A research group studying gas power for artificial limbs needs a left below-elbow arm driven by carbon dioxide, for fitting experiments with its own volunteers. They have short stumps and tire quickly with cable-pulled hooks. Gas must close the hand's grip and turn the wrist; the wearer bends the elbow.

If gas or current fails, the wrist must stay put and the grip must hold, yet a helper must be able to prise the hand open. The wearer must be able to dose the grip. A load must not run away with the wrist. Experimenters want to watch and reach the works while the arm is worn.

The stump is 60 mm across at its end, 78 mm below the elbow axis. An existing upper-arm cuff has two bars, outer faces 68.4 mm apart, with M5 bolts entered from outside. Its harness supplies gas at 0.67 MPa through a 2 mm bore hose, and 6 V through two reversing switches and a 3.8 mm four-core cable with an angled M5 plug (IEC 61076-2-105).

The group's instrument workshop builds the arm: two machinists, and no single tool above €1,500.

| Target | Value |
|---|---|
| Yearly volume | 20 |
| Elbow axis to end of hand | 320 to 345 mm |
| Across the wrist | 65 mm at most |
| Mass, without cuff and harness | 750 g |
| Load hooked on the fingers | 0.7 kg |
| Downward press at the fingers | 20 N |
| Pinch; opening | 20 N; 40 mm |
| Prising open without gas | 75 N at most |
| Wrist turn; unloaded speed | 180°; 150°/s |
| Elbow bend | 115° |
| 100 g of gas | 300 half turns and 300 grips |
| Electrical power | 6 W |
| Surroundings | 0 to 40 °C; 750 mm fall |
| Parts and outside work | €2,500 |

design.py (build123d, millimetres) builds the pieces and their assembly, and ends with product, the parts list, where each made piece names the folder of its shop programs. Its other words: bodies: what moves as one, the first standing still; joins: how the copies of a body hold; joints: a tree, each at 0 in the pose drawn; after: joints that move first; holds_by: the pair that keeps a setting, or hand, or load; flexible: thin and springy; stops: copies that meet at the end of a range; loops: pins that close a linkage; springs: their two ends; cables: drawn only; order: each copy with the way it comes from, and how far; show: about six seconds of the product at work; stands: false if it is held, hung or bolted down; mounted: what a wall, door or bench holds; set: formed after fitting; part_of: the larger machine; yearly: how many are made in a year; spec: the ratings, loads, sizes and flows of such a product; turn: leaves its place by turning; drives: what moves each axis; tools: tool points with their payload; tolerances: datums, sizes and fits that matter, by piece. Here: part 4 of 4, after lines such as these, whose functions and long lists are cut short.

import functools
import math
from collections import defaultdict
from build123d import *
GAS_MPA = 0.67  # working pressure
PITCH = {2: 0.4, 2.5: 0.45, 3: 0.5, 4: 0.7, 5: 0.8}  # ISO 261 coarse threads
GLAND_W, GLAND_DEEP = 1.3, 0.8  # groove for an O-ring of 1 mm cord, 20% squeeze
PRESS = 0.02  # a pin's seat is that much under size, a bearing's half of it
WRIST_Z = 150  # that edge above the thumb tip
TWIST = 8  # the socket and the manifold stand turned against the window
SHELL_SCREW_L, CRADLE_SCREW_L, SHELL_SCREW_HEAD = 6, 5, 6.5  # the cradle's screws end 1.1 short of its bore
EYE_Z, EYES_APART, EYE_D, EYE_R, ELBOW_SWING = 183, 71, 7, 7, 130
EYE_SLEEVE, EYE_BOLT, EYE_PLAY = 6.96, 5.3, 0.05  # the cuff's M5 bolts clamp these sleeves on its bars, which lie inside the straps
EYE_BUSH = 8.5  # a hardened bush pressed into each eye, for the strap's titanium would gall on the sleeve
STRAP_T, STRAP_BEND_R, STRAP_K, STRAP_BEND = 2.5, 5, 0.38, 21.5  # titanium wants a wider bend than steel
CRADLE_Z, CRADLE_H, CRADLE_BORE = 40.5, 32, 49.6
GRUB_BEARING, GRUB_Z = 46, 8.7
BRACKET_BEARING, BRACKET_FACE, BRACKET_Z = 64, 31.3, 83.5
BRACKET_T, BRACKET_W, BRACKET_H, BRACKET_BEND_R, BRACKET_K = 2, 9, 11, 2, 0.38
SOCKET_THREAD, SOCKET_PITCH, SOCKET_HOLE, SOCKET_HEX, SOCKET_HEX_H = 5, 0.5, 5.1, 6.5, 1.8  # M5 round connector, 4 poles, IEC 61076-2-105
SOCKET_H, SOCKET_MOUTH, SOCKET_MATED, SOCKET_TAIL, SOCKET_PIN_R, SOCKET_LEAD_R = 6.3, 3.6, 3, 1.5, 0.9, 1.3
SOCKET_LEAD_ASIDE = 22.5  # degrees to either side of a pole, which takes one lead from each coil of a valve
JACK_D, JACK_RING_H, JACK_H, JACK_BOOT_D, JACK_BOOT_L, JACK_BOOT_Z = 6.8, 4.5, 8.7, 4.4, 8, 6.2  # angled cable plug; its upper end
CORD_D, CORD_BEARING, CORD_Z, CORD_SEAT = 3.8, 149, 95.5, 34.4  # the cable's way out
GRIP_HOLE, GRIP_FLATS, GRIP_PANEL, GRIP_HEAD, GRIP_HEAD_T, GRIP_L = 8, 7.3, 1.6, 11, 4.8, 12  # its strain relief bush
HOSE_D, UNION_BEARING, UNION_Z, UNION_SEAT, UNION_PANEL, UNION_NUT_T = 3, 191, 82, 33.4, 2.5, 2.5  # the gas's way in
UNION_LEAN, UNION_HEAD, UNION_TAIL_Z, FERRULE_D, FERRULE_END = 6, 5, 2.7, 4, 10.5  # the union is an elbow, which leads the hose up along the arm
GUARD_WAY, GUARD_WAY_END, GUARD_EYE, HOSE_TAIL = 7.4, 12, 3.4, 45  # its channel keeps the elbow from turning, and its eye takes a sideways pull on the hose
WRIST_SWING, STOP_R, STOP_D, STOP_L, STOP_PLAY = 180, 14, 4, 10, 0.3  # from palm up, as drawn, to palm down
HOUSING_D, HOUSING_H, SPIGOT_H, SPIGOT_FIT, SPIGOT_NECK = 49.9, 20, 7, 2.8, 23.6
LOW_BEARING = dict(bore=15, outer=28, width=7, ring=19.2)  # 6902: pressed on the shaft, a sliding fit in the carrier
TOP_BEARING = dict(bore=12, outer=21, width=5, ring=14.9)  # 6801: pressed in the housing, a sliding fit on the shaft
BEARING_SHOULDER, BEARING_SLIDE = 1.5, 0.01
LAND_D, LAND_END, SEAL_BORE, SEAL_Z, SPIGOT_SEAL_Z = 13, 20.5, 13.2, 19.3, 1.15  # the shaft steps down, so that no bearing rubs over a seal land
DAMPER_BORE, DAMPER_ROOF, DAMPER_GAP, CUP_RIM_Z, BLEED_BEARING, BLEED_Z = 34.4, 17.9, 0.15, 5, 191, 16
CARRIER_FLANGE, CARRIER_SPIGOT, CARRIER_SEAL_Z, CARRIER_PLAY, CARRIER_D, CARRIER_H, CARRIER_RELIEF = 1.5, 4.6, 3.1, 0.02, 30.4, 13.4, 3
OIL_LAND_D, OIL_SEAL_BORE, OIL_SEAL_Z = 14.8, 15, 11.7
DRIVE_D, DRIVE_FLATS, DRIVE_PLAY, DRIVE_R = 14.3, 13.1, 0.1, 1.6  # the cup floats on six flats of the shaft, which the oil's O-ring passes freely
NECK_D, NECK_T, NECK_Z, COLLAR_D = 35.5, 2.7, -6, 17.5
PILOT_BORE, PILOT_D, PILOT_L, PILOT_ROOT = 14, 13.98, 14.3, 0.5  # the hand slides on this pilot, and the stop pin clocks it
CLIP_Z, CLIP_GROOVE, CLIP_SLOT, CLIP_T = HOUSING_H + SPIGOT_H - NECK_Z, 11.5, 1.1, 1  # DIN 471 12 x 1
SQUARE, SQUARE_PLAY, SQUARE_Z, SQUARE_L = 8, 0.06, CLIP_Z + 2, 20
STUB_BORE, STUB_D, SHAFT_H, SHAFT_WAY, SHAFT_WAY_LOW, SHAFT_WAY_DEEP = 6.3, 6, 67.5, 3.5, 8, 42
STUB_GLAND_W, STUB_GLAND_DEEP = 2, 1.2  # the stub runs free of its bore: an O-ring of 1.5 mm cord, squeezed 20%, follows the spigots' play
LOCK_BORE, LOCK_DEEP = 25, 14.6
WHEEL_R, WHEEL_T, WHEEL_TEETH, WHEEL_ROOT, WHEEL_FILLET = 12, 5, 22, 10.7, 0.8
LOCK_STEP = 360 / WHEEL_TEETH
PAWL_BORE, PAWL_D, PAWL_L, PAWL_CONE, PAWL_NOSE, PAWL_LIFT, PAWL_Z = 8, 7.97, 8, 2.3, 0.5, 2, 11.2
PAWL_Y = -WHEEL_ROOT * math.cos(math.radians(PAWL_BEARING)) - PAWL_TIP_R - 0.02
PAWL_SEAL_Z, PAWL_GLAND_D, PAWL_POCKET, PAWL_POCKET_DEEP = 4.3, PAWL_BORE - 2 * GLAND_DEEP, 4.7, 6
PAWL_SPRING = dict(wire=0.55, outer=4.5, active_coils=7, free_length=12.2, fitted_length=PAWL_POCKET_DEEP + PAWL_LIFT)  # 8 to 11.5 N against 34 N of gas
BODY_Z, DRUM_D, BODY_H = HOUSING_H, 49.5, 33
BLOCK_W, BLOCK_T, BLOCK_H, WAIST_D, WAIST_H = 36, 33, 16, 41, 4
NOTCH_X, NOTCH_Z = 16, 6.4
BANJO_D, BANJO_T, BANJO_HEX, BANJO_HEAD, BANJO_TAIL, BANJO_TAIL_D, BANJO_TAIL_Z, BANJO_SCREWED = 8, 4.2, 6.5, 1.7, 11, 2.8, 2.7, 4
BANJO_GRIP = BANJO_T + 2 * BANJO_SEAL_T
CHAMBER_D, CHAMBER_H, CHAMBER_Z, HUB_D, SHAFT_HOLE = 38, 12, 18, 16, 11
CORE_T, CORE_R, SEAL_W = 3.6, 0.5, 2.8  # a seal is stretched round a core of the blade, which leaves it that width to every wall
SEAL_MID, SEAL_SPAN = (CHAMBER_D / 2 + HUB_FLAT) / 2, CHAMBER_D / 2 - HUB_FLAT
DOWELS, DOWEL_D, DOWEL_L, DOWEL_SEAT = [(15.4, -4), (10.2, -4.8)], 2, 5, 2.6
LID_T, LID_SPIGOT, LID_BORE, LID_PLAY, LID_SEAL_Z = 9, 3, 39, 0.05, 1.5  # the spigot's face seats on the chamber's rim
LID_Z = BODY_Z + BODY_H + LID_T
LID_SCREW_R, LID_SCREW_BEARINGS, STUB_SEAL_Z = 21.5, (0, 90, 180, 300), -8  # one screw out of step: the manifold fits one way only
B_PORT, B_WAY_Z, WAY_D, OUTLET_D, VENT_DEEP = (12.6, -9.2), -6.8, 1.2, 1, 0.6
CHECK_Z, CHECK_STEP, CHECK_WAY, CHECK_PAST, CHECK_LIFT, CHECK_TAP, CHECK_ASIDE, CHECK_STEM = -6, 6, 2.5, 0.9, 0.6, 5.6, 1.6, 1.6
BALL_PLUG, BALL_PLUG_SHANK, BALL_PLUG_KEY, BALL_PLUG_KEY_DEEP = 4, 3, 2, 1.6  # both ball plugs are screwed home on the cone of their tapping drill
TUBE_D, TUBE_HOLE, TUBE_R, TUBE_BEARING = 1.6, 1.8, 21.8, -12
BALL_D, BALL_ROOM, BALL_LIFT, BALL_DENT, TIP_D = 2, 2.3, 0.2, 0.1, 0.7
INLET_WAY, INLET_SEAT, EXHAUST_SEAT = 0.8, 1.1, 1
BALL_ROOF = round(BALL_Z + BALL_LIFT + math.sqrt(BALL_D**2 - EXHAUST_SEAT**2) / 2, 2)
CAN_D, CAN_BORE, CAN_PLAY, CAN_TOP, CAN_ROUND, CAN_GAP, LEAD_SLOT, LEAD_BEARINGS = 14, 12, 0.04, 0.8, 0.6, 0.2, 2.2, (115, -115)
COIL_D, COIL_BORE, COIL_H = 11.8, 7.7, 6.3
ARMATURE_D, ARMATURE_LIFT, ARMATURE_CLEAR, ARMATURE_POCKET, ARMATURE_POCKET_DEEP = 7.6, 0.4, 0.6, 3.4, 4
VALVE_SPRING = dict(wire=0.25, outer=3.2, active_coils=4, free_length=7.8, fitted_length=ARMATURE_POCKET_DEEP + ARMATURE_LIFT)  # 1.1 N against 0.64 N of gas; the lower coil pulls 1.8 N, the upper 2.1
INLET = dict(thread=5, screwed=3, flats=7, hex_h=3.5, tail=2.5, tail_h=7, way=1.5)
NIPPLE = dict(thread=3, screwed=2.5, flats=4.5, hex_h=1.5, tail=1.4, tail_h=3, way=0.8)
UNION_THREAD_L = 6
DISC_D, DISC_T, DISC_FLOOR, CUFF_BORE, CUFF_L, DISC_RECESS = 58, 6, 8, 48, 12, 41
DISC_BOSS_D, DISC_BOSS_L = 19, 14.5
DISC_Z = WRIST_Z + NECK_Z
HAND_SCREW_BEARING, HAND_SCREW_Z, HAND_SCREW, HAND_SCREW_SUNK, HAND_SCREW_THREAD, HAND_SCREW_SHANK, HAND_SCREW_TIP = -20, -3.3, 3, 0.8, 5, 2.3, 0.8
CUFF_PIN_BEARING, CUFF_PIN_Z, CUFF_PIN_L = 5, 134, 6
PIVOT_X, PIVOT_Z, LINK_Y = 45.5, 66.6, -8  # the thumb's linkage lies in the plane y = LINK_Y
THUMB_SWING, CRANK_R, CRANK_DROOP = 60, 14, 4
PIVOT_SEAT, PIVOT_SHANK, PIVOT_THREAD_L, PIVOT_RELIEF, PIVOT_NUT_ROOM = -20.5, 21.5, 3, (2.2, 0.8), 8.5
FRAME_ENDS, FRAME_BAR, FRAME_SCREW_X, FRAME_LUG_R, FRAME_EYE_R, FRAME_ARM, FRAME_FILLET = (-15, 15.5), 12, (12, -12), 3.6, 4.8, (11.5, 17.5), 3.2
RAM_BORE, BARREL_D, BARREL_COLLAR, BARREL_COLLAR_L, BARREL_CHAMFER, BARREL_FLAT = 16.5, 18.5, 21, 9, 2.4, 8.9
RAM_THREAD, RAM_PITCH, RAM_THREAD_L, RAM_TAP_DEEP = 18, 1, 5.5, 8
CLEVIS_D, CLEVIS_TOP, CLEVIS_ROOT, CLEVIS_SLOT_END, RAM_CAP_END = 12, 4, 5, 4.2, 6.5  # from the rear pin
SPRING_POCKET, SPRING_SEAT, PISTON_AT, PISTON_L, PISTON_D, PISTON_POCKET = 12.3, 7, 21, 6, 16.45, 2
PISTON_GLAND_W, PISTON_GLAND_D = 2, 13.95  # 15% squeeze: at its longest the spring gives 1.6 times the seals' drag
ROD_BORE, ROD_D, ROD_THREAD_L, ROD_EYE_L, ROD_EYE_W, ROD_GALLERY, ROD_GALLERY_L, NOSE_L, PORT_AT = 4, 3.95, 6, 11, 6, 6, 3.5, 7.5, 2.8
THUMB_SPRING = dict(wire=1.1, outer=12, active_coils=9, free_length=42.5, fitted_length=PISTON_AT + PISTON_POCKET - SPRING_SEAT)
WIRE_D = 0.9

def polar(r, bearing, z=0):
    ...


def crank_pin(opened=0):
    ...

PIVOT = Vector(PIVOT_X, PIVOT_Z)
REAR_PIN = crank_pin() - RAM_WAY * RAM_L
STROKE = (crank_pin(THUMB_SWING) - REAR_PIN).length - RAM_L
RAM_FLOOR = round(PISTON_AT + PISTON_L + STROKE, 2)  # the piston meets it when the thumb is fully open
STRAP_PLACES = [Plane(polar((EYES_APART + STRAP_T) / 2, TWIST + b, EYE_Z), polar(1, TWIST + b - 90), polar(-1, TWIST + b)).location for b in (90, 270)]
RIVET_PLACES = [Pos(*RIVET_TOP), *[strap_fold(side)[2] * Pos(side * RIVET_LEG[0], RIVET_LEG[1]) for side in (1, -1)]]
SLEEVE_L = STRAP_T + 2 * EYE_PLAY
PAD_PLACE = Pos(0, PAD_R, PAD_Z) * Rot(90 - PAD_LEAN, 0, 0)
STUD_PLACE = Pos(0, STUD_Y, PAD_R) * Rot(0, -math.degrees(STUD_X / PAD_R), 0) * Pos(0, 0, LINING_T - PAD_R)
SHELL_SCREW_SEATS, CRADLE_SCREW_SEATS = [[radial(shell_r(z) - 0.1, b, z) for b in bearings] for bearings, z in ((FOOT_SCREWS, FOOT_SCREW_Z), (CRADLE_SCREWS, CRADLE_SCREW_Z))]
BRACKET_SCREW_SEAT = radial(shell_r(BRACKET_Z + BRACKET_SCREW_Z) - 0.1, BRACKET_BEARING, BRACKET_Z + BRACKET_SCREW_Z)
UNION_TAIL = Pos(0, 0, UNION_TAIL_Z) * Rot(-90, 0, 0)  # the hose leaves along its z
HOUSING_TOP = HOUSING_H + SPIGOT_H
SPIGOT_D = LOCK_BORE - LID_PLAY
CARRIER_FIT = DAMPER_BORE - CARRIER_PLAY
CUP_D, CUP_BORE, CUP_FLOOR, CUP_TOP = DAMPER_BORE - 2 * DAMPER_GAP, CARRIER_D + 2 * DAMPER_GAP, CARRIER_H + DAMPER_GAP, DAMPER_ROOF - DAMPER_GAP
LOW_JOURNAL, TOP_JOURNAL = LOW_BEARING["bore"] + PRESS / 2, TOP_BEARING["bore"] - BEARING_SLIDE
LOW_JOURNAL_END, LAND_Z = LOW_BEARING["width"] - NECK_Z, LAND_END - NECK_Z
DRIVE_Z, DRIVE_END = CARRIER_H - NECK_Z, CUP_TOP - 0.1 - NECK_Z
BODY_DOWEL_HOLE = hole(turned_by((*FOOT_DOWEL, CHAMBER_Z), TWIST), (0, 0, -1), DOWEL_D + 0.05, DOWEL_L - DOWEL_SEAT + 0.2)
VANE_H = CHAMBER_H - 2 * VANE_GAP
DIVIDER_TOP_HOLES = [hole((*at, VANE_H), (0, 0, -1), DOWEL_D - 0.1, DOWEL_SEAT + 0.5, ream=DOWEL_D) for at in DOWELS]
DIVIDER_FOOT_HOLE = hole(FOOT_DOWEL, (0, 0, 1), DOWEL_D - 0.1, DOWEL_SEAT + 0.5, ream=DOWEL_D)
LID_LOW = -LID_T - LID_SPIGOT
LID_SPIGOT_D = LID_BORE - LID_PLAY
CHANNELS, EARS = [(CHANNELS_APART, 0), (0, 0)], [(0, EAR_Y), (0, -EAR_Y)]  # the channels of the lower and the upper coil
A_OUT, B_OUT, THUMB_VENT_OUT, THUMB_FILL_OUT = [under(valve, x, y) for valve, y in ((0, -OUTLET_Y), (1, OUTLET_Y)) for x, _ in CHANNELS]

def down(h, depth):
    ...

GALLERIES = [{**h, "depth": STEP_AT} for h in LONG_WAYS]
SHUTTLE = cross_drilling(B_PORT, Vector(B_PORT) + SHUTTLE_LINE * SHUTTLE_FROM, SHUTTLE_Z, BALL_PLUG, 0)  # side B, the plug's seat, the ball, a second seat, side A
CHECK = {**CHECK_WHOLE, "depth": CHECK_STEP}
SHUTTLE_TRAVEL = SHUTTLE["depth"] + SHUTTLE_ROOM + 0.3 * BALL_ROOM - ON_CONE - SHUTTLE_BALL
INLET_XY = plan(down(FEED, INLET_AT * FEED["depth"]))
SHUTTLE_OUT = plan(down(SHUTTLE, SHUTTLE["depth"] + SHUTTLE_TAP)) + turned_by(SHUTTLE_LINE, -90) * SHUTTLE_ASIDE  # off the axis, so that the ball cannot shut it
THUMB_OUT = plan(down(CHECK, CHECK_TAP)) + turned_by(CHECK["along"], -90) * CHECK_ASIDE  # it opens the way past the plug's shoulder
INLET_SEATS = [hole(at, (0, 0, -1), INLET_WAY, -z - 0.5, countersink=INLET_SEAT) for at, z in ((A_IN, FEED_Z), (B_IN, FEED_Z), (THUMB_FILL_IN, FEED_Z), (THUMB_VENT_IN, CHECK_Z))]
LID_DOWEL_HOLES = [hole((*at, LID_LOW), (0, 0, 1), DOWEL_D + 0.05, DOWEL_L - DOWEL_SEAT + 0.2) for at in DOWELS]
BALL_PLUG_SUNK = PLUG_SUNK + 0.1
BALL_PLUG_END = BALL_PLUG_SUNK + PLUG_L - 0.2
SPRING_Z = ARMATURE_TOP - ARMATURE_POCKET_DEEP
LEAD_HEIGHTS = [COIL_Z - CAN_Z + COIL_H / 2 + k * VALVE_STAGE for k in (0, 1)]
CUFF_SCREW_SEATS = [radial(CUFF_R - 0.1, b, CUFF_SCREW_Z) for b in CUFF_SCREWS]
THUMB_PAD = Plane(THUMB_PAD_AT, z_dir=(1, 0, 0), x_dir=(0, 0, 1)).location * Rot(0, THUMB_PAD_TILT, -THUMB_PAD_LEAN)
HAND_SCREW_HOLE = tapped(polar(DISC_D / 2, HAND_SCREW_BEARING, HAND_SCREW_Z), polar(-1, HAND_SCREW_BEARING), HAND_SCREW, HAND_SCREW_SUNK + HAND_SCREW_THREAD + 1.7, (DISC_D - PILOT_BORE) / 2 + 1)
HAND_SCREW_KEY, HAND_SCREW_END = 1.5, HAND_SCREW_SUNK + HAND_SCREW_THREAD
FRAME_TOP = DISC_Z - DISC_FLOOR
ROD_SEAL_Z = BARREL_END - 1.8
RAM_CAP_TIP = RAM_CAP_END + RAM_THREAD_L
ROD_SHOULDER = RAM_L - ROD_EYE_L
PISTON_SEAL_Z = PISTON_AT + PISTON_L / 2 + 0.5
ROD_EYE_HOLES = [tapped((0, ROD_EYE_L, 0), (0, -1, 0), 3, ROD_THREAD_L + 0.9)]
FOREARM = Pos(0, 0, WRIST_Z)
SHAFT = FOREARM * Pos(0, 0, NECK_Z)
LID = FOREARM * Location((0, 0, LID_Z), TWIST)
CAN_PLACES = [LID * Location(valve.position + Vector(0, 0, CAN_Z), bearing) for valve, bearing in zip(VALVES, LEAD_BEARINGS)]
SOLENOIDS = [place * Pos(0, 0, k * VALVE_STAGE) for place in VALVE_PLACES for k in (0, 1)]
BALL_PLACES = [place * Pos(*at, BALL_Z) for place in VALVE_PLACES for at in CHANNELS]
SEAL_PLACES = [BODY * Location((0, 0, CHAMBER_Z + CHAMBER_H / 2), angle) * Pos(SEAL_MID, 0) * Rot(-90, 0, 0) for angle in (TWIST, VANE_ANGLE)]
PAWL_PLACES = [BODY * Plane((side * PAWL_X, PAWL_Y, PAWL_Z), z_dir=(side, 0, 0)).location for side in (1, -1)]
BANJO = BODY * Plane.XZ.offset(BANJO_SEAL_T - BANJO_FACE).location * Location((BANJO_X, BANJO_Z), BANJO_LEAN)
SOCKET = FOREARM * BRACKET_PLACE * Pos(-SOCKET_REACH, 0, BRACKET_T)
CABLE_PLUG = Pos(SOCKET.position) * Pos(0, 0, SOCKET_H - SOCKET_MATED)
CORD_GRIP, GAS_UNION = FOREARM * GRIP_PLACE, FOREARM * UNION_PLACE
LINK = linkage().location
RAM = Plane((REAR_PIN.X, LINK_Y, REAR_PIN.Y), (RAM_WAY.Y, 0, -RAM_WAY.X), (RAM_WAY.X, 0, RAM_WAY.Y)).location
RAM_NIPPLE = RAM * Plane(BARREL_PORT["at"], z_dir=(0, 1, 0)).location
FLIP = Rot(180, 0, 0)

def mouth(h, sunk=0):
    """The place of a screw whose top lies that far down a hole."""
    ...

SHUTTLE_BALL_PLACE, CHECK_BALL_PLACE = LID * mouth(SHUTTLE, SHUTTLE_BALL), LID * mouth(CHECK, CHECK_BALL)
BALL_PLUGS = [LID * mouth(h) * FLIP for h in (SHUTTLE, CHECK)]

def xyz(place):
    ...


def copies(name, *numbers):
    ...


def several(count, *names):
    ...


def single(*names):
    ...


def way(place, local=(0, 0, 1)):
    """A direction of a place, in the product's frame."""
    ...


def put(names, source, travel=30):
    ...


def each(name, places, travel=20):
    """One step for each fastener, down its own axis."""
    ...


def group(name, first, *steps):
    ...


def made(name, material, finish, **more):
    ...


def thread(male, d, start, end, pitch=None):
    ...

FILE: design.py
def thread_in(h):
    return {"male": False, "d": h["tap"], "pitch": PITCH[h["tap"]], "from": list(h["at"]), "to": xyz(Vector(h["at"]) + Vector(h["along"]) * h["tap_depth"])}


def fit(d, z, size, **more):
    """A round face about a piece's own axis, at that height."""
    return {"at": [d / 2, 0, z], "size": size, **more}


def flats(across, z, place, count=4):
    return [{"at": xyz(polar(across / 2, 360 * k / count, z)), "place": place} for k in range(count)]


def o_ring(size):
    return {"bought": f"ORING {size}", "material": "rubber NBR"}


def spring(copy, place, length, bodies):
    return {"copy": copy, "from": [bodies[0], xyz(place)], "to": [bodies[1], xyz(place * Pos(0, 0, length))]}


def run(body, points, first, last):
    """A cable's way on one body; between its ends it heads from neighbour to neighbour."""
    points = [Vector(p) for p in points]
    heads = [Vector(first), *[(b - p).normalized() + (p - a).normalized() for a, p, b in zip(points, points[1:], points[2:])], Vector(last)]
    return [[body, xyz(p), xyz(head.normalized())] for p, head in zip(points, heads)]


def coil_lead(colour, valve, coil, side, pole, points):
    """Side 1 is the lead with the diode's anode."""
    out = CAN_PLACES[valve] * Pos(side * WIRE_D / 2, 0, LEAD_HEIGHTS[coil])
    start = [(out * Pos(0, -r)).position for r in (COIL_D / 2, CAN_D / 2 + 0.5)]
    end = (SOCKET * Pos(polar(SOCKET_LEAD_R, 90 * pole + SOCKET_LEAD_ASIDE * (1 if coil == valve else -1), -BRACKET_T - SOCKET_HEX_H - SOCKET_TAIL))).position
    away = way(out, (0, -1, 0))
    return {"d": WIRE_D, "finish": f"{colour} plastic", "through": [["forearm", xyz(start[0]), away], *run("forearm", [start[1], *points, end], away, ABOVE)]}


ABOVE, BELOW, FRONT, BACK = [0, 0, 1], [0, 0, -1], [0, -1, 0], [0, 1, 0]
ALLOY, STEEL, IRON, SPRING_WIRE = "aluminium 6061-T6", "stainless steel 304", "stainless steel 430", "stainless steel 304"
FREE_STEEL, HARD_STEEL, SKIN = "stainless steel 303", "stainless steel 420", "#e6b3a0 paint"
SHELL_SCREW, CRADLE_SCREW = [{"bought": f"countersunk screw M3 x {length}, cross recess", "material": "stainless steel", "finish": "steel", "grams": grams, "threads": [thread(True, 3, (3 - SHELL_SCREW_HEAD) / 2, -length)]}
                             for length, grams in ((SHELL_SCREW_L, 0.4), (CRADLE_SCREW_L, 0.35))]
RUBBER_BALL = {"bought": "precision ball 2 mm, nitrile 90 Shore", "material": "rubber NBR", "finish": "black rubber", "grams": 0.01}
PAWLS, CHANNEL_NAMES = ["right pawl", "left pawl"], ["wrist A", "wrist B", "thumb vent", "thumb fill"]
ARMATURES = [f"{name} armature-{n}" for n in (1, 2) for name in ("Lower", "Upper")]
POLES = [f"{name} pole-{n}" for n in (1, 2) for name in ("Middle", "Top")]
CORE_SIDES = [{"at": [SEAL_MID + i * (SEAL_SPAN / 2 - SEAL_W), 0, VANE_H / 2 + k * (CHAMBER_H / 2 - SEAL_W)], "place": 0.03} for i, k in ((1, 0), (-1, 0), (0, 1), (0, -1))]
SEAL_STACK = ["Vane seal", "Clamp plate", "Vane screw"]
PIVOT_AT, REAR_PIN_AT, CRANK_PIN_AT = [xyz(LINK * Pos(at)) for at in (PIVOT, REAR_PIN, crank_pin())]
NIPPLE_PLACES = [LID * Pos(SHUTTLE_OUT), LID * Pos(THUMB_OUT), RAM_NIPPLE]
NIPPLE_TIPS = [(place * Pos(0, 0, NIPPLE["hex_h"] + NIPPLE["tail_h"])).position for place in NIPPLE_PLACES]
LID_TOP = WRIST_Z + LID_Z
INLET_TIP = (LID * Pos(INLET_XY) * Pos(0, 0, INLET["hex_h"] + INLET["tail_h"])).position
UNION_TIP = (GAS_UNION * Pos(0, 0, -UNION_THREAD_L - INLET["tail_h"])).position
HOSE_BEND = UNION_TIP.Z - INLET_TIP.Z
LINKAGE_TILT = 40  # the linkage's bar is hooked up into the cuff at this slant, and its lower end swung in
WRIST_TORQUE = GAS_MPA * CHAMBER_H * (CHAMBER_D**2 - HUB_D**2) / 8000  # N m; the greased seals take about 30% of it
RAM_FORCE = GAS_MPA * math.pi * (RAM_BORE**2 - ROD_D**2) / 4  # N; with the thumb closed, spring and seals take about 30% of it
PINCH, PINCH_ARM = 20, 53  # N at the thumb's pad, and its distance from the pivot
UNLOCKED, LOCKED = dict.fromkeys(PAWLS, PAWL_LIFT), dict.fromkeys(PAWLS, 0)


def switched(name, on=True):
    """One channel of a valve, with its coil on or off, and the ball further on that its gas moves."""
    further = {"wrist A": {"shuttle": 0}, "wrist B": {"shuttle": SHUTTLE_TRAVEL * on}, "thumb fill": {"check": CHECK_LIFT * on}}
    return {f"{name} armature": ARMATURE_LIFT * on, f"{name} ball": BALL_LIFT * on, **further.get(name, {})}


product = {
    "name": "Carbon dioxide powered prosthetic arm",
    "yearly": 20,
    # Thread lock goes on every screw and nut in metal, on the rod eye and the cylinder cap (set with the nipple toward the cover).
    # Silicone grease with PTFE goes on every moving seal, on the vane chamber, the pawls, the lock wheel and both faces of the elbow eyes, where bare titanium can touch flange and bar.
    # The two cap screws have a nylon patch instead, for thread lock would craze the acrylic; they are only snug, for the pins carry the pawls' thrust.
    # Damper cup and carrier are coated with 1 cm3 of silicone oil of 100 000 cSt before they go into the housing; the cup's blind holes stay dry.
    "pieces": {
        **made("Forearm shell", "PA12", SKIN, inside="#b5a414 paint"),
        **made("Socket floor", "PA12", "#b5a414 paint"),
        **made("Side strap", "titanium grade 2", "steel"),
        **made("Eye bush", HARD_STEEL, "steel"),
        **made("Elbow sleeve", HARD_STEEL, "steel"),
        **made("Rim band", "rubber", "black rubber"),
        **made("Stump pad", "rubber", "black rubber"),
        **made("Cradle", ALLOY, "aluminium"),
        **made("Socket bracket", STEEL, "steel"),
        **made("Wrist housing", ALLOY, "aluminium"),
        **made("Bearing carrier", ALLOY, "aluminium"),
        **made("Damper cup", "acetal (POM)", "white plastic"),
        **made("End plate", ALLOY, "aluminium"),
        **made("Wrist shaft", FREE_STEEL, "steel"),
        **made("Lock wheel", HARD_STEEL, "steel"),
        **made("Rotator body", ALLOY, "#8f8f88 anodised aluminium"),
        **made("Pawl", HARD_STEEL, "steel"),
        **made("Pawl spring", SPRING_WIRE, "steel"),
        **made("Right pawl cap", "acrylic", "#8a7d58 plastic"),
        **made("Left pawl cap", "acrylic", "#8a7d58 plastic"),
        **made("Vane rotor", ALLOY, "aluminium"),
        **made("Divider", ALLOY, "aluminium"),
        **made("Vane seal", "rubber NBR", "black rubber"),
        **made("Clamp plate", STEEL, "steel"),
        **made("Manifold", ALLOY, "aluminium", threads=[thread_in(h) for h in (SHUTTLE, CHECK)]),
        **made("Shuttle plug", "brass C360", "brass", threads=[thread(True, BALL_PLUG, BALL_PLUG_SUNK, BALL_PLUG_END)]),
        **made("Check plug", "brass C360", "brass", threads=[thread(True, BALL_PLUG, BALL_PLUG_SUNK, BALL_PLUG_END)]),
        **made("Valve base", IRON, "steel"),
        **made("Valve gasket", "rubber NBR", "black rubber"),
        **made("Lower armature", IRON, "steel"),
        **made("Upper armature", IRON, "steel"),
        **made("Valve spring", SPRING_WIRE, "steel"),
        **made("Middle pole", IRON, "steel"),
        **made("Top pole", IRON, "steel"),
        **made("Valve can", IRON, "steel"),
        **made("Wrist disc", ALLOY, "#5c5c5a anodised aluminium", threads=[thread_in(HAND_SCREW_HOLE)]),
        **made("Hand screw", FREE_STEEL, "steel", threads=[thread(True, HAND_SCREW, HAND_SCREW_SUNK, HAND_SCREW_END)]),
        **made("Hand", "PA12", SKIN),
        **made("Back cover", "PA12", SKIN),
        **made("Thumb", "PA12", "#c98c68 paint"),
        **made("Thumb pad", "rubber NR", "#c98c68 rubber"),
        **made("Palm frame", ALLOY, "aluminium"),
        **made("Cylinder cap", ALLOY, "aluminium", threads=[thread(True, RAM_THREAD, RAM_CAP_END + 1.5, RAM_CAP_TIP, RAM_PITCH)]),
        **made("Cylinder barrel", ALLOY, "aluminium", threads=[thread(False, RAM_THREAD, RAM_CAP_END, RAM_CAP_TIP + 1, RAM_PITCH)]),
        **made("Piston", FREE_STEEL, "steel", threads=[thread(True, 3, ROD_SHOULDER + PIVOT_RELIEF[1], ROD_SHOULDER + ROD_THREAD_L)]),
        **made("Thumb spring", SPRING_WIRE, "steel"),
        **made("Rod eye", ALLOY, "aluminium", threads=[thread_in(ROD_EYE_HOLES[0])]),
        **made("Thumb crank", ALLOY, "aluminium"),
        **made("Pivot screw", FREE_STEEL, "steel", threads=[thread(True, 3, -PIVOT_SHANK - PIVOT_RELIEF[1], -PIVOT_SHANK - PIVOT_THREAD_L)]),
        "Strap rivet": {"bought": "semi-tubular rivet 4 x 6, oval head, soft copper, nickel-plated", "material": "copper", "finish": "nickel", "grams": 0.8, "set": True},
        "Pad rivet": {"bought": "solid rivet 2 mm, low round head", "material": "aluminium", "finish": "aluminium", "grams": 0.05, "set": True},
        "Shell screw": SHELL_SCREW,
        "Cuff screw": SHELL_SCREW,
        "Cradle screw": CRADLE_SCREW,
        "Cradle set screw": {"bought": "ISO4026 M3x3"},
        "Drilling plug": {"bought": "ISO4026 M2.5x3"},
        "Bleed plug": {"bought": "ISO4026 M2.5x3"},
        "Valve screw": {"bought": "ISO10642 M2x6", "finish": "steel"},
        "Bracket screw": {"bought": "ISO10642 M2x5", "finish": "steel"},
        "Plate screw": {"bought": "ISO10642 M2.5x10"},
        "Cover screw": {"bought": "ISO10642 M2.5x10", "finish": "steel"},
        "Manifold screw": {"bought": "ISO10642 M2.5x16", "finish": "steel"},
        "Frame screw": {"bought": "ISO10642 M2.5x16"},
        "Body screw": {"bought": "ISO4762 M2.5x20"},
        "Cap screw": {"bought": "ISO4762 M2.5x6"},
        "Vane screw": {"bought": "ISO7380 M3x6"},
        "Cover insert": {"bought": "INSERT M2.5x4"},
        "Pivot nut": {"bought": "ISO4032 M3", "finish": "steel"},
        "Thumb screw": {"bought": "ISO10642 M3x10", "finish": "steel"},
        "Stop pin": {"bought": "ISO2338 4x10"},
        "Divider dowel": {"bought": "ISO2338 2x5"},
        "Cuff pin": {"bought": "ISO2338 2x6"},
        "Link pin": {"bought": "ISO2338 3x12"},
        "Cap pin": {"bought": "ISO2338 3x24"},
        **{f"{name} bearing {part} ring": {"bought": f"BEARING {size}"} for name, size in (("Lower", 6902), ("Upper", 6801)) for part in ("outer", "inner")},
        "Circlip": {"bought": "shaft circlip DIN 471 12 x 1, groove 11.5 x 1.1", "material": "spring steel", "finish": "blackened steel", "grams": 0.5, "flexible": True},
        "Thumb bush": {"bought": "flanged plain bush 4 x 5.5 x 4, flange 9.5, plastic", "material": "acetal (POM)", "finish": "grey plastic", "grams": 0.12},
        "Valve ball": RUBBER_BALL,
        "Shuttle ball": RUBBER_BALL,
        "Check ball": RUBBER_BALL,
        "Valve shim": {"bought": "shim ring 8 x 11 x 0.3, picked from a set of 0.05 to 0.6", "material": "stainless steel", "finish": "steel", "grams": 0.1},
        "Carrier O-ring": o_ring("32.5x1"),
        "Oil O-ring": o_ring("14.5x1"),
        "Shaft O-ring": o_ring("13x1"),
        "Spigot O-ring": o_ring("23x1"),
        "Pawl O-ring": o_ring("6.2x1"),
        "Manifold O-ring": o_ring("37x1"),
        "Stub O-ring": o_ring("6x1.5"),
        "Piston O-ring": o_ring("13.5x1.5"),
        "Rod O-ring": o_ring("4x1"),
        "Hub ring": {"bought": "square-section sealing ring 13 x 16 x 1.5, nitrile 60 Shore", "material": "rubber NBR", "finish": "black rubber", "grams": 0.13},
        "Gas union": {"bought": "bulkhead elbow M5, barbed both ends for 2 mm bore hose, with a crimp ferrule outside, nickel-plated", "material": "brass", "finish": "nickel", "grams": 3.6, "threads": [thread(True, INLET["thread"], 0, -UNION_THREAD_L)]},
        "Union nut": {"bought": "ISO4035 M5", "finish": "steel"},
        "Restrictor nipple": {"bought": "barbed restrictor fitting M3 for 1.6 mm tube, orifice 0.2 mm", "material": "brass", "finish": "nickel", "grams": 0.4, "threads": [thread(True, NIPPLE["thread"], 0, -NIPPLE["screwed"])]},
        "Inlet nipple": {"bought": "barbed fitting M5 for 2 mm bore hose, nickel-plated", "material": "brass", "finish": "nickel", "grams": 1.9, "threads": [thread(True, INLET["thread"], 0, -INLET["screwed"])]},
        "Tube nipple": {"bought": "barbed fitting M3 for 1.6 mm tube, nickel-plated", "material": "brass", "finish": "nickel", "grams": 0.4, "threads": [thread(True, NIPPLE["thread"], 0, -NIPPLE["screwed"])]},
        "Banjo": {"bought": "banjo M3 for 1.6 mm tube", "material": "brass", "finish": "#a8806a nickel", "grams": 2.3},
        "Banjo seal": {"bought": "flat sealing ring 3 x 6 x 0.5, nylon, for M3", "material": "PA6", "finish": "white plastic", "grams": 0.01},
        "Banjo bolt": {"bought": "hollow banjo bolt M3, nickel-plated", "material": "brass", "finish": "nickel", "grams": 1, "threads": [thread(True, 3, -BANJO_GRIP, -BANJO_GRIP - BANJO_SCREWED)]},
        "Socket": {"bought": "round panel connector M5 x 0.5, 4 poles, keyed, 1 A, rear mounting", "material": "brass", "finish": "nickel", "grams": 1.6, "threads": [thread(True, SOCKET_THREAD, -BRACKET_T, SOCKET_H, SOCKET_PITCH)]},
        "Cable plug": {"bought": "angled cable plug M5 x 0.5, 4 poles, keyed, 1 A, moulded on its cable", "material": "brass", "finish": "nickel", "grams": 1.5, "threads": [thread(False, SOCKET_THREAD, 0, SOCKET_MATED, SOCKET_PITCH)]},
        "Cord grip": {"bought": "strain relief bushing, hole 8 x 7.3, round cord 3.8", "material": "PA6", "finish": "black plastic", "grams": 0.5},
        "Socket nut": {"bought": "panel nut M5 x 0.5", "material": "brass", "finish": "nickel", "grams": 0.3, "threads": [thread(False, SOCKET_THREAD, 0, SOCKET_HEX_H, SOCKET_PITCH)]},
        "Lead sleeve": {"bought": "heat-shrink sleeve 6 mm, adhesive-lined", "material": "polyolefin", "finish": "black plastic", "grams": 0.04},
        "Valve coil": {"bought": "solenoid coil on a bobbin with series diode, 6 V 0.5 A 3 W, 25% duty", "material": "copper", "finish": "copper", "grams": 1.9},
    },

    "bodies": {
        "upper arm": copies("Elbow sleeve", 1, 2),
        "forearm": [*single("Forearm shell", "Socket floor", "Rim band", "Stump pad", "Pad rivet", "Cradle", "Cradle set screw", "Socket bracket", "Bracket screw", "Socket", "Socket nut", "Lead sleeve", "Cable plug",
                            "Cord grip", "Gas union", "Union nut", "Wrist housing", "Bleed plug", "Bearing carrier", "Carrier O-ring", "Oil O-ring", "End plate", "Lower bearing outer ring", "Upper bearing outer ring",
                            "Shaft O-ring", "Spigot O-ring", "Rotator body", "Right pawl cap", "Left pawl cap", "Banjo", "Banjo bolt", "Divider", "Vane seal", "Clamp plate", "Vane screw",
                            "Manifold", "Manifold O-ring", "Stub O-ring", "Shuttle plug", "Check plug", "Inlet nipple"),
                    *several(2, "Side strap", "Eye bush", "Pawl spring", "Cap screw", "Cap pin", "Banjo seal", "Hub ring", "Tube nipple", "Valve base", "Valve gasket", "Valve can"), *POLES,
                    *several(3, "Drilling plug", "Cradle screw", "Divider dowel"), *several(4, "Shell screw", "Plate screw", "Body screw", "Manifold screw", "Valve screw", "Valve spring", "Valve coil", "Valve shim"), *several(6, "Strap rivet")],
        "hand": [*single("Wrist shaft", "Stop pin", "Lower bearing inner ring", "Upper bearing inner ring", "Damper cup", "Circlip", "Lock wheel", "Vane rotor", "Wrist disc", "Hand screw", "Hand", "Cuff pin", "Back cover", "Palm frame", "Pivot screw", "Pivot nut"),
                 "Vane seal-2", "Clamp plate-2", "Vane screw-2", *several(3, "Cuff screw"), *several(2, "Cover screw", "Cover insert", "Frame screw")],
        "thumb": [*single("Thumb", "Thumb pad", "Thumb screw", "Thumb crank"), *copies("Thumb bush", 1, 2), "Link pin-2"],
        "cylinder": single("Cylinder barrel", "Cylinder cap", "Rod O-ring", "Thumb spring", "Link pin", "Restrictor nipple"),
        "piston": single("Piston", "Piston O-ring", "Rod eye"),
        "right pawl": ["Pawl-1", "Pawl O-ring-1"],
        "left pawl": ["Pawl-2", "Pawl O-ring-2"],
        "shuttle": ["Shuttle ball-1"],
        "check": ["Check ball-1"],
        **{f"{name} armature": [armature] for name, armature in zip(CHANNEL_NAMES, ARMATURES)},
        **{f"{name} ball": [f"Valve ball-{n}"] for n, name in enumerate(CHANNEL_NAMES, 1)},
    },
    "joins": [
        *[[name, "Forearm shell-1", "glue"] for name in single("Socket floor", "Rim band", "Stump pad")], ["Thumb pad-1", "Thumb-1", "glue"],
        ["Valve can-1", "Valve base-1", "glue"], ["Valve can-2", "Valve base-2", "glue"], ["Lead sleeve-1", "Socket-1", "glue"], ["Cord grip-1", "Forearm shell-1", "snap"],
        *[[f"Eye bush-{n}", f"Side strap-{n}", "press"] for n in (1, 2)],
        ["Stop pin-1", "Wrist shaft-1", "press"], ["Cuff pin-1", "Wrist disc-1", "press"],
        ["Lower bearing inner ring-1", "Wrist shaft-1", "press"], ["Upper bearing outer ring-1", "Wrist housing-1", "press"],
        ["Link pin-1", "Cylinder cap-1", "press"], ["Link pin-2", "Thumb crank-1", "press"], ["Divider dowel-3", "Divider-1", "press"],
        *[[f"{name}-{n}", seat, "press"] for n in (1, 2) for name, seat in (("Divider dowel", "Divider-1"), ("Cover insert", "Hand-1"), ("Thumb bush", "Thumb crank-1"))],
    ],
    "joints": [
        {"name": "elbow", "type": "hinge", "on": "upper arm", "moves": "forearm", "at": xyz(FOREARM * STRAP_PLACES[0] * Pos(0, 0, STRAP_T / 2)), "axis": xyz(polar(1, TWIST - 90)), "range": [0, ELBOW_SWING], "holds_by": "hand"},  # the wearer's stump moves and holds it
        {"name": "wrist", "type": "hinge", "on": "forearm", "moves": "hand", "at": xyz(SHAFT), "axis": ABOVE, "range": [-WRIST_SWING, 0], "after": UNLOCKED},
        {"name": "thumb", "type": "hinge", "on": "hand", "moves": "thumb", "at": PIVOT_AT, "axis": FRONT, "range": [0, THUMB_SWING], "holds_by": "load"},
        {"name": "cylinder", "type": "hinge", "on": "hand", "moves": "cylinder", "at": REAR_PIN_AT, "axis": FRONT},
        {"name": "piston", "type": "slide", "on": "cylinder", "moves": "piston", "at": xyz(RAM * Pos(0, 0, PISTON_AT)), "axis": way(RAM), "range": [0, STROKE]},
        *[{"name": name, "type": "slide", "on": "forearm", "moves": name, "at": xyz(place), "axis": way(place), "range": [0, PAWL_LIFT], "holds_by": "load"} for name, place in zip(PAWLS, PAWL_PLACES)],
        *[{"name": f"{name} armature", "type": "slide", "on": "forearm", "moves": f"{name} armature", "at": xyz(place * Pos(0, 0, SPRING_Z)), "axis": ABOVE, "range": [0, ARMATURE_LIFT]} for name, place in zip(CHANNEL_NAMES, SOLENOIDS)],
        *[{"name": f"{name} ball", "type": "slide", "on": "forearm", "moves": f"{name} ball", "at": xyz(place), "axis": ABOVE, "range": [0, BALL_LIFT], "after": {f"{name} armature": ARMATURE_LIFT}, "holds_by": "load"}
          for name, place in zip(CHANNEL_NAMES, BALL_PLACES)],
        {"name": "shuttle", "type": "slide", "on": "forearm", "moves": "shuttle", "at": xyz(SHUTTLE_BALL_PLACE), "axis": way(SHUTTLE_BALL_PLACE * FLIP), "range": [0, SHUTTLE_TRAVEL], "holds_by": "load"},
        {"name": "check", "type": "slide", "on": "forearm", "moves": "check", "at": xyz(CHECK_BALL_PLACE), "axis": way(CHECK_BALL_PLACE), "range": [0, CHECK_LIFT], "holds_by": "load"},
    ],
    "stops": [
        *[{"joint": "wrist", "at": end, "between": ["Stop pin-1", "End plate-1"]} for end in (-WRIST_SWING, 0)],
        {"joint": "thumb", "at": 0, "between": ["Thumb pad-1", "Hand-1"]},
        {"joint": "thumb", "at": THUMB_SWING, "between": ["Piston-1", "Cylinder barrel-1"]},
        *[{"joint": name, "at": at, "between": [f"Pawl-{n}", other]} for n, name in enumerate(PAWLS, 1) for at, other in ((0, "Lock wheel-1"), (PAWL_LIFT, f"{name.capitalize()} cap-1"))],
        *[{"joint": f"{name} {part}", "at": at, "between": pair} for k, name in enumerate(CHANNEL_NAMES) for part, at, pair in (
            ("armature", 0, [ARMATURES[k], f"Valve ball-{k + 1}"]), ("armature", ARMATURE_LIFT, [ARMATURES[k], POLES[k]]),
            ("ball", 0, [f"Valve ball-{k + 1}", "Manifold-1"]), ("ball", BALL_LIFT, [f"Valve ball-{k + 1}", f"Valve base-{k // 2 + 1}"]))],
        *[{"joint": name, "at": at, "between": single(f"{name.capitalize()} ball", other)} for name, at, other in (
            ("shuttle", 0, "Shuttle plug"), ("shuttle", SHUTTLE_TRAVEL, "Manifold"), ("check", 0, "Manifold"), ("check", CHECK_LIFT, "Check plug"))],
    ],
    "loops": [{"between": ["piston", "thumb"], "at": CRANK_PIN_AT, "axis": FRONT}],
    "springs": [
        spring("Thumb spring-1", RAM * Pos(0, 0, SPRING_SEAT), THUMB_SPRING["fitted_length"], ("cylinder", "piston")),
        *[spring(f"Pawl spring-{n}", place * Pos(0, 0, PAWL_L - PAWL_POCKET_DEEP), PAWL_SPRING["fitted_length"], (name, "forearm")) for n, name, place in zip((1, 2), PAWLS, PAWL_PLACES)],
        *[spring(f"Valve spring-{n}", place * Pos(0, 0, SPRING_Z), VALVE_SPRING["fitted_length"], (f"{name} armature", "forearm")) for n, (name, place) in enumerate(zip(CHANNEL_NAMES, SOLENOIDS), 1)],
    ],
    "drives": [  # net of seals and spring, and speeds without load; the wrist's brake is its pawl lock, which holds in steps of 16 degrees, and at both ends
        {"joint": "wrist", "by": ["Rotator body-1", "Vane rotor-1"], "rated": round(0.7 * WRIST_TORQUE, 2), "peak": round(0.75 * WRIST_TORQUE, 2), "speed": 150, "brake": True},
        {"joint": "piston", "by": ["Cylinder barrel-1", "Piston-1"], "rated": round(0.7 * RAM_FORCE), "peak": round(0.71 * RAM_FORCE), "speed": 50},
    ],
    "tools": [{"on": "Hand-1", "at": [45, -22, 14], "payload_kg": 0.7}],
    # Gas: 0.67 MPa from the wearer's bottle, regulator, filter and shut-off down the arm's back to the elbow union, by a clear hose to the inlet nipple, and through
    #   the manifold's feed drillings to both valves. A channel of the wrist valve feeds one side of the vane unthrottled, while the other side stays vented.
    #   The shuttle ball passes that side's pressure on, by the first red tube, to both pawls: they lift once the vane has its torque, and fall in before it has lost it.
    #   The thumb valve fills the cylinder past the check ball, by the second red tube through the hollow shaft and the restrictor nipple, or vents it.
    #   Spent gas leaves by the window. Plugs and nipples are set in thread sealant.
    # Electric: one rail, 6 V 1 A, from the wearer's battery, 1.25 A fuse and two reversing switches by a four-core cable to the socket. Each valve has two of its
    #   poles. The valve's two 0.5 A coils lie across them with their diodes opposed, so the polarity picks the coil, and each takes the other's switch-off surge.
    #   Plus on pole 1 works the wrist valve's upper coil and on pole 2 its lower one; on pole 3 the thumb valve's lower coil and on pole 4 its upper one.
    #   The wrist valve's lower coil turns the palm up, its upper one down; the thumb valve's upper coil closes the thumb, its lower one opens it.
    # There is no sensor. Without current or gas the pawls lock the wrist, and the trapped gas keeps the grip.
    "cables": [  # the first four are polyurethane gas tubes
        {"d": TUBE_D, "finish": "red plastic", "through": [
            *run("forearm", [NIPPLE_TIPS[0], (12.5, -5, 224), (8, -13, 228.5), (1, -18, 228.5), (-3.8, -20.5, 222), polar(TUBE_R, TUBE_BEARING, LID_TOP)], ABOVE, BELOW),
            *run("forearm", [polar(TUBE_R, TUBE_BEARING, WRIST_Z + CRADLE_Z), (-3.7, -21.1, 186.3), (BANJO * Pos(0, BANJO_TAIL, BANJO_TAIL_Z)).position], BELOW, way(BANJO, (0, -1, 0)))]},
        {"d": TUBE_D, "finish": "red plastic", "through": [
            *run("forearm", [NIPPLE_TIPS[1], (-12, 15.8, 224), (-4.5, 14.5, 227.5), (-1.5, 6, 228.5), (-0.3, 0.5, 223.5), (0, 0, LID_TOP + 2)], ABOVE, BELOW),
            *run("hand", [(0, 0, DISC_Z), (0, 0, DISC_Z - DISC_BOSS_L)], BELOW, BELOW), ["hand", [3, 7, 116], [0.35, 0.2, -0.9]],
            *run("cylinder", [NIPPLE_TIPS[2] + Vector(BACK) * 7 - Vector(way(RAM)) * 7, NIPPLE_TIPS[2]], way(RAM), FRONT)]},
        {"d": HOSE_D, "finish": "clear", "through": [
            ["forearm", xyz(INLET_TIP), ABOVE], ["forearm", xyz(INLET_TIP + polar(HOSE_BEND, UNION_BEARING, HOSE_BEND)), xyz(polar(1, UNION_BEARING))], ["forearm", xyz(UNION_TIP), way(GAS_UNION)]]},
        {"d": HOSE_D, "finish": "clear", "through": [  # it goes on to the regulator
            ["forearm", xyz(GAS_UNION * UNION_TAIL * Pos(0, 0, z)), way(GAS_UNION * UNION_TAIL)] for z in (FERRULE_END, HOSE_TAIL)]},
        {"d": CORD_D, "finish": "black plastic", "through": [  # it goes on to the harness
            ["forearm", xyz(CABLE_PLUG * Pos(0, JACK_BOOT_L, JACK_BOOT_Z)), BACK], *[["forearm", xyz(CORD_GRIP * Pos(0, 0, z)), way(CORD_GRIP)] for z in (GRIP_HEAD_T - GRIP_L, GRIP_L)]]},
        coil_lead("purple", 1, 1, 1, 4, [(-21.5, 5.5, 229), (-21, 0, 227), (-13, -8, 221), (-4, -9, 214), (3, -8.5, 213), (10, -10, 216), (15, -10, 223)]),
        coil_lead("green", 1, 1, -1, 3, [(-21, 7.5, 230.5), (-23.5, 2.5, 232), (-17, -3, 229), (-9, -7.5, 220), (-3, -7.5, 214.5), (3, -7.5, 214), (9, -8.5, 217.5), (13.5, -8, 223.5)]),
        coil_lead("black", 1, 0, 1, 3, [(-21.5, 6, 218.5), (-21, -0.5, 216.5), (-11, -8, 215), (-3, -6.5, 213), (4, -6.5, 213), (11, -7, 217), (15.5, -7, 224)]),
        coil_lead("grey", 1, 0, -1, 4, [(-22, 7, 219), (-22, -1, 216), (-13, -8, 214), (-4, -5.5, 214), (4, -5.5, 214.5), (10.5, -6.5, 218.5), (15, -8.5, 224)]),
        coil_lead("blue", 0, 1, 1, 1, [(18, 14, 227), (22, 6, 217.5), (21.5, -6.5, 214), (15.5, -12, 214), (14.5, -14, 219), (16.5, -12, 224)]),
        coil_lead("#4a7fb5", 0, 1, -1, 2, [(18, 12, 227), (20, 4, 219), (20, -6, 215.5), (19, -9.5, 217.5), (20, -10, 222.5)]),
        coil_lead("red", 0, 0, 1, 2, [(18.5, 14, 219), (22, 8, 215.5), (24, -1, 217), (21, -6, 222)]),
        coil_lead("brown", 0, 0, -1, 1, [(18, 11.5, 219), (20, 6, 216), (22, -2, 215.5), (22, -7.5, 220), (18, -9.5, 224.5)]),
    ],
    "order": [  # the leads are soldered and sleeved on the bench; tubes and cable are pushed on through the window and the hand's hatch
        {"put": ["Forearm shell-1"]},
        put("Cradle-1", ABOVE, 160),
        *each("Cradle screw", [seat.location for seat in CRADLE_SCREW_SEATS]),
        {"put": ["Socket bracket-1"], "path": [xyz(polar(-15, BRACKET_BEARING)), [0, 0, 130]]},
        *each("Bracket screw", [BRACKET_SCREW_SEAT.location]),
        put("Gas union-1", way(GAS_UNION)),
        {"put": ["Union nut-1"], "path": [way(GAS_UNION, (0, 0, -15)), [0, 0, 130]]},
        put("Cord grip-1", way(CORD_GRIP)),
        put("Socket floor-1", ABOVE, 100),
        *[group(f"strap {n}", f"Side strap-{n}", put(f"Eye bush-{n}", way(place))) for n, place in enumerate(STRAP_PLACES, 1)],
        *[{"put": [f"@strap {n}"], "path": [xyz(Vector(way(place)) * 20), [0, 0, 100]]} for n, place in enumerate(STRAP_PLACES, 1)],
        *each("Strap rivet", [place * at * FLIP for place in STRAP_PLACES for at in RIVET_PLACES]),
        {"put": ["Stump pad-1"], "path": [[0, -30, 0], [0, 0, 100]]},
        put("Pad rivet-1", way(PAD_PLACE * STUD_PLACE * FLIP)),
        {"put": ["Rim band-1"], "path": [xyz(polar(3, TWIST)), [0, 0, 80]]},
        group("socket", "Socket-1", put("Lead sleeve-1", BELOW)),
        group("carrier", "Bearing carrier-1", put(single("Carrier O-ring", "Oil O-ring"), ABOVE)),
        group("shaft", "Wrist shaft-1", *[put(names, ABOVE, 80) for names in ("Stop pin-1", "End plate-1", single("Lower bearing outer ring", "Lower bearing inner ring"), "@carrier", "Damper cup-1")]),
        *[group(name, f"Pawl-{n}", put(f"Pawl O-ring-{n}", way(place)), put(f"Pawl spring-{n}", way(place))) for n, name, place in zip((1, 2), PAWLS, PAWL_PLACES)],
        group("vane", "Vane rotor-1", *[put(f"{name}-2", way(SEAL_PLACES[1])) for name in SEAL_STACK]),
        group("divider", "Divider-1", put(copies("Divider dowel", 1, 2), ABOVE), put("Divider dowel-3", BELOW), *[put(f"{name}-1", way(SEAL_PLACES[0])) for name in SEAL_STACK]),
        *[group(name, f"Valve base-{n}", put(f"Valve gasket-{n}", BELOW), put(copies("Valve ball", 2 * n - 1, 2 * n), BELOW)) for n, name in ((1, "wrist valve"), (2, "thumb valve"))],
        group("manifold", "Manifold-1",
              put(["Manifold O-ring-1", "Hub ring-2", "Stub O-ring-1"], BELOW),
              *each("Drilling plug", [LID * mouth(h) for h in GALLERIES]),
              *[put(name, way(place * FLIP)) for valve, place in zip(("Shuttle", "Check"), BALL_PLUGS) for name in single(f"{valve} ball", f"{valve} plug")],
              put(["Inlet nipple-1", *copies("Tube nipple", 1, 2)], ABOVE),
              *[put(names, ABOVE, 40) for names in ("@wrist valve", "@thumb valve", copies("Valve screw", 1, 2, 3, 4))],
              # With its ball on the seat, each armature's lift is gauged and its shim picked; the cans go on after a trial with gas.
              *[put(name, ABOVE) for n, armature, pole in zip((1, 2, 3, 4), ARMATURES, POLES) for name in (f"Valve coil-{n}", armature, f"Valve spring-{n}", f"Valve shim-{n}", pole)],
              put(copies("Valve can", 1, 2), ABOVE)),
        group("rotator", "Wrist housing-1",
              put(["Shaft O-ring-1", "Spigot O-ring-1"], ABOVE),
              put(single("Upper bearing outer ring", "Upper bearing inner ring"), ABOVE),
              put("@shaft", BELOW, 80), put(copies("Plate screw", 1, 2, 3, 4), BELOW), put("Bleed plug-1", polar(1, BLEED_BEARING)), put("Circlip-1", ABOVE, 50), put("Lock wheel-1", ABOVE, 50),
              put("Rotator body-1", ABOVE, 60), put(copies("Body screw", 1, 2, 3, 4), BELOW, 50),
              *[put(name, way(place), 40) for n, pawl_name, place in zip((1, 2), PAWLS, PAWL_PLACES) for name in (f"@{pawl_name}", f"{pawl_name.capitalize()} cap-1", f"Cap screw-{n}")],
              *[put(name, FRONT) for name in ("Banjo seal-1", "Banjo-1", "Banjo seal-2", "Banjo bolt-1")],
              *[put(name, ABOVE, 50) for name in (copies("Cap pin", 1, 2), "Hub ring-1", "@vane", "@divider", "@manifold", copies("Manifold screw", 1, 2, 3, 4))]),
        put("@rotator", BELOW, 100),
        *each("Shell screw", [seat.location for seat in SHELL_SCREW_SEATS]),
        put("Cradle set screw-1", polar(1, GRUB_BEARING)),
        {"put": ["@socket"], "path": [[0, 0, -9], [-5, -40, 0]]},
        {"put": ["Socket nut-1"], "path": [[0, 0, 7], [-10, -5, 0], [0, 0, -10], [0, -40, 0]]},
        {"put": ["Cable plug-1"], "path": [[0, 0, 3.1], [-10, -5, 0], [0, 0, -13], [0, -40, 0]]},
        group("piston", "Piston-1", put("Piston O-ring-1", way(RAM), 40)),
        group("cylinder", "Cylinder barrel-1", put("Rod O-ring-1", way(RAM)), put("Restrictor nipple-1", BACK),
              *[put(name, way(RAM * FLIP), 60) for name in ("@piston", "Thumb spring-1", "Cylinder cap-1")], put("Rod eye-1", way(RAM))),
        group("crank", "Thumb crank-1", put("Thumb bush-1", FRONT), put("Thumb bush-2", BACK)),
        group("linkage", "Palm frame-1", {"put": ["@cylinder"], "path": [xyz(Vector(way(RAM)) * 8 + Vector(way(RAM, (1, 0, 0))) * 2), [0, -30, 0]]}, put("Link pin-1", FRONT), put("@crank", way(RAM), 40), put("Link pin-2", FRONT)),
        group("thumb", "Thumb-1", put("Thumb pad-1", way(THUMB_PAD * FLIP))),
        group("hand", "Hand-1",  # the cylinder is filled for this, so that its rod is drawn in
              put(copies("Cover insert", 1, 2), BACK),
              {"put": ["@linkage"], "turn": {"at": [0, LINK_Y, FRAME_TOP - FRAME_BAR / 2], "axis": [1, 0, 0], "angle": LINKAGE_TILT}, "from": xyz(Vector(BELOW).rotate(Axis.X, LINKAGE_TILT)), "travel": 80},
              put("Pivot screw-1", FRONT, 50), put("Wrist disc-1", ABOVE), put(copies("Frame screw", 1, 2), ABOVE),
              put("Cuff pin-1", polar(1, CUFF_PIN_BEARING)), *each("Cuff screw", [seat.location for seat in CUFF_SCREW_SEATS]),
              {"put": ["@thumb"], "path": [[3.5, 0, -17], [30, 0, 0]]}, put("Thumb screw-1", BACK)),
        put("@hand", BELOW),
        put("Hand screw-1", polar(1, HAND_SCREW_BEARING), 40),
        put("Back cover-1", BACK), put([*copies("Cover screw", 1, 2), "Pivot nut-1"], BACK),
        *each("Elbow sleeve", [place * FLIP for place in STRAP_PLACES]),
    ],
    "show": [
        {"move": switched("thumb vent"), "seconds": 0.1},
        {"move": {"elbow": 70, "thumb": THUMB_SWING}, "seconds": 1},
        {"move": switched("thumb vent", False) | switched("wrist B") | UNLOCKED, "seconds": 0.1},
        {"move": {"wrist": -WRIST_SWING}, "seconds": 1.3},
        {"move": switched("wrist B", False) | switched("thumb fill") | LOCKED, "seconds": 0.1},
        {"move": {"thumb": 0}, "seconds": 0.4},
        {"move": switched("thumb fill", False) | switched("wrist A") | UNLOCKED, "seconds": 0.1},
        {"move": {"elbow": 100, "wrist": -5 * LOCK_STEP}, "seconds": 0.8},
        {"move": switched("wrist A", False) | switched("thumb vent") | LOCKED, "seconds": 0.1},
        {"move": {"thumb": THUMB_SWING}, "seconds": 1},
        {"move": switched("thumb vent", False) | switched("wrist A") | UNLOCKED, "seconds": 0.1},
        {"move": {"elbow": 0, "wrist": 0}, "seconds": 1.2},
        {"move": switched("wrist A", False) | switched("thumb fill") | LOCKED, "seconds": 0.1},
        {"move": {"thumb": 0}, "seconds": 0.4},
        {"move": switched("thumb fill", False), "seconds": 0.1},
    ],
    "tolerances": {
        "Side strap": {"features": [fit(EYE_BUSH - PRESS, STRAP_T / 2, "H7")]},
        "Eye bush": {"features": [fit(EYE_BUSH, STRAP_T / 2, [0, 0.009]), fit(EYE_D, STRAP_T / 2, "H7")]},
        "Elbow sleeve": {"features": [fit(EYE_SLEEVE, SLEEVE_L / 2, "h7")]},
        "Wrist shaft": {"general": "ISO 2768-fH", "datums": [[COLLAR_D / 2 - 0.5, 0, -NECK_Z], [LOW_JOURNAL / 2, 0, LOW_JOURNAL_END - 3]], "features": [
            fit(LOW_JOURNAL, LOW_JOURNAL_END - 3, [-0.009, 0.004], ra=0.8), fit(TOP_JOURNAL, CLIP_Z - 2, [-0.008, 0.005], position=0.025, ra=0.8),
            *[fit(d, z, "h8", position=0.03, ra=0.4) for d, z in ((OIL_LAND_D, OIL_SEAL_Z - NECK_Z), (LAND_D, SEAL_Z - NECK_Z), (STUB_D, LID_Z + STUB_SEAL_Z - NECK_Z))],
            fit(PILOT_D, -PILOT_L / 2, "h7", ra=0.8), *flats(SQUARE - SQUARE_PLAY, SQUARE_Z + SQUARE_L / 2, 0.015), *flats(DRIVE_FLATS, DRIVE_Z + 2, 0.02, 6)]},
        "Wrist disc": {"features": [fit(PILOT_BORE, -DISC_FLOOR, "H7", ra=0.8)]},
        "Bearing carrier": {"general": "ISO 2768-fH", "datums": [[HOUSING_D / 2 - 3, 0, CARRIER_FLANGE], [CARRIER_FIT / 2, 0, CARRIER_FLANGE + 0.5]], "features": [
            fit(CARRIER_FIT, CARRIER_FLANGE + 0.5, "h7"), fit(LOW_BEARING["outer"] + BEARING_SLIDE, 3, "JS7", position=0.02, ra=0.8), fit(CARRIER_D, CARRIER_H - 3, "JS8", position=0.02),
            fit(OIL_LAND_D + 2 * GLAND_DEEP, OIL_SEAL_Z, "H9"), {"at": [CARRIER_D / 2 - 3, 0, CARRIER_H], "place": 0.03}]},
        "Damper cup": {"general": "ISO 2768-fH", "features": [fit(CUP_D, CARRIER_H, "JS8"), fit(CUP_BORE, CUP_RIM_Z + 3, "JS8", position=0.03), *flats(DRIVE_FLATS + DRIVE_PLAY, CUP_TOP - 2, 0.025, 6),
                                                              *[{"at": [CUP_BORE / 2 - 3, 0, z], "place": 0.03} for z in (CUP_FLOOR, CUP_TOP)]]},
        "Wrist housing": {"general": "ISO 2768-fH", "datums": [[HOUSING_D / 2 - 1, 0, CARRIER_FLANGE], [DAMPER_BORE / 2, 0, CARRIER_SPIGOT]], "features": [
            fit(DAMPER_BORE, CARRIER_SPIGOT, "H7", ra=0.8), fit(TOP_BEARING["outer"] - PRESS / 2, HOUSING_TOP - 2, "JS6", position=0.02, ra=0.8), fit(SPIGOT_D, HOUSING_H + SPIGOT_FIT - 0.5, "h7", position=0.03),
            fit(LAND_D + 2 * GLAND_DEEP, SEAL_Z, "H9"), {"at": [DAMPER_BORE / 2 - 3, 0, DAMPER_ROOF], "place": 0.03}]},
        "Lock wheel": {"features": flats(SQUARE, WHEEL_T / 2, 0.015)},
        "Pawl": {"features": [fit(PAWL_D, PAWL_L - 1.5, "h7", ra=0.4), fit(PAWL_GLAND_D, PAWL_SEAL_Z, "h9")]},
        "Rotator body": {"general": "ISO 2768-fH", "datums": [[BLOCK_W / 2 - 2, 0, 0], [LOCK_BORE / 2, 0, 2]], "features": [
            fit(LOCK_BORE, 2, "H7", ra=0.8), fit(CHAMBER_D, CHAMBER_Z + CHAMBER_H / 2, "H8", position=0.03, ra=0.4), fit(LID_BORE, BODY_H - LID_SEAL_Z, "H7", position=0.03, ra=0.8),
            {"at": [SEAL_MID, 0, CHAMBER_Z], "place": 0.03, "ra": 0.4}, {"at": [(CHAMBER_D + LID_BORE) / 4, 0, CHAMBER_Z + CHAMBER_H], "place": 0.03},
            {"at": [NOTCH_X - 2, PAWL_Y, PAWL_Z], "d": PAWL_BORE, "size": "H7", "ra": 0.4}, {"at": xyz(down(BODY_DOWEL_HOLE, 1)), "d": BODY_DOWEL_HOLE["d"], "position": 0.08}]},
        "Vane rotor": {"general": "ISO 2768-fH", "features": [*flats(SQUARE, VANE_H / 2, 0.015), {"at": [-HUB_D / 2, 0, VANE_H / 2], "size": "JS9", "ra": 0.4},
                                                              *[{"at": [-HUB_D / 2 + 1, 0, z], "place": 0.02, "ra": 0.4} for z in (0, VANE_H)], *CORE_SIDES]},
        "Divider": {"general": "ISO 2768-fH", "features": [*[{"at": xyz(down(h, 1)), "d": DOWEL_D, "position": 0.03} for h in DIVIDER_TOP_HOLES], {"at": xyz(down(DIVIDER_FOOT_HOLE, 1)), "d": DOWEL_D, "position": 0.08}, *CORE_SIDES]},
        "Manifold": {"datums": [[SEAL_MID, 0, LID_LOW], [LID_SPIGOT_D / 2, 0, -LID_T - 0.4]], "features": [
            *[{"at": xyz(down(h, 1)), "d": INLET_WAY, "position": 0.05, "ra": 0.4} for h in INLET_SEATS], *[{"at": xyz(down(h, 1)), "d": h["d"], "position": 0.035} for h in LID_DOWEL_HOLES],
            fit(LID_SPIGOT_D, -LID_T - 0.4, "h7"), fit(STUB_D + 2 * STUB_GLAND_DEEP, STUB_SEAL_Z, "H9", position=0.03)]},
        "Valve base": {"general": "ISO 2768-fH", "features": [{"at": [x, BALL_ROOM / 2 - 0.2, BALL_ROOF], "place": 0.03} for x, _ in CHANNELS]},
        **{name: {"general": "ISO 2768-fH"} for name in ("Lower armature", "Upper armature", "Middle pole", "Top pole")},
        "Cylinder barrel": {"features": [fit(RAM_BORE, PISTON_AT + PISTON_L, "H8", ra=0.4), fit(ROD_BORE, RAM_FLOOR + ROD_GALLERY_L + 0.7, "H7", position=0.03), fit(ROD_D + 2 * GLAND_DEEP, ROD_SEAL_Z, "H9")]},
        "Piston": {"features": [fit(PISTON_D, PISTON_AT + 1, "h8"), fit(PISTON_GLAND_D, PISTON_SEAL_Z, "h8", position=0.02, ra=0.8), fit(ROD_D, RAM_FLOOR, "h8", position=0.02, ra=0.4)]},
        "together": [["Rotator body", f"{name.capitalize()} cap"] for name in PAWLS],  # the cap pins' holes
    },
    "stands": False,
    "mounted": copies("Elbow sleeve", 1, 2),
    "part_of": "upper-arm cuff and harness with gas bottle and battery",
    "spec": {
        "size": [102, None, 340],
        "grams": 750,
        "volts": 6, "watts": 6,
        "use": "held", "celsius": [0, 40], "drop_mm": 750,  # it is worn, and laid on a table when taken off
        "work": [{"drive": "piston", "by": "fluid", "out": "thumb", "travel": THUMB_SWING, "newtons": PINCH * PINCH_ARM, "rated": round(RAM_FORCE)}],
        "loads": [{"in": name, "bar": 10 * GAS_MPA} for name in single("Rotator body", "Cylinder barrel")],
        "flows": [{"of": "carbon dioxide", "bar": 10 * GAS_MPA, "in": xyz(LID * Pos(INLET_XY + Vector(0, 0, 2))), "out": xyz(LID * Pos(Vector(out) + Vector(0, 0, z))), "open": switched(name), "shut": switched(name, False), "bore": BALL_LIFT}
                  for name, out, z in (("wrist A", A_OUT, -LID_T + 2), ("wrist B", B_PORT, B_WAY_Z), ("thumb fill", THUMB_OUT, 1))],
    },
}
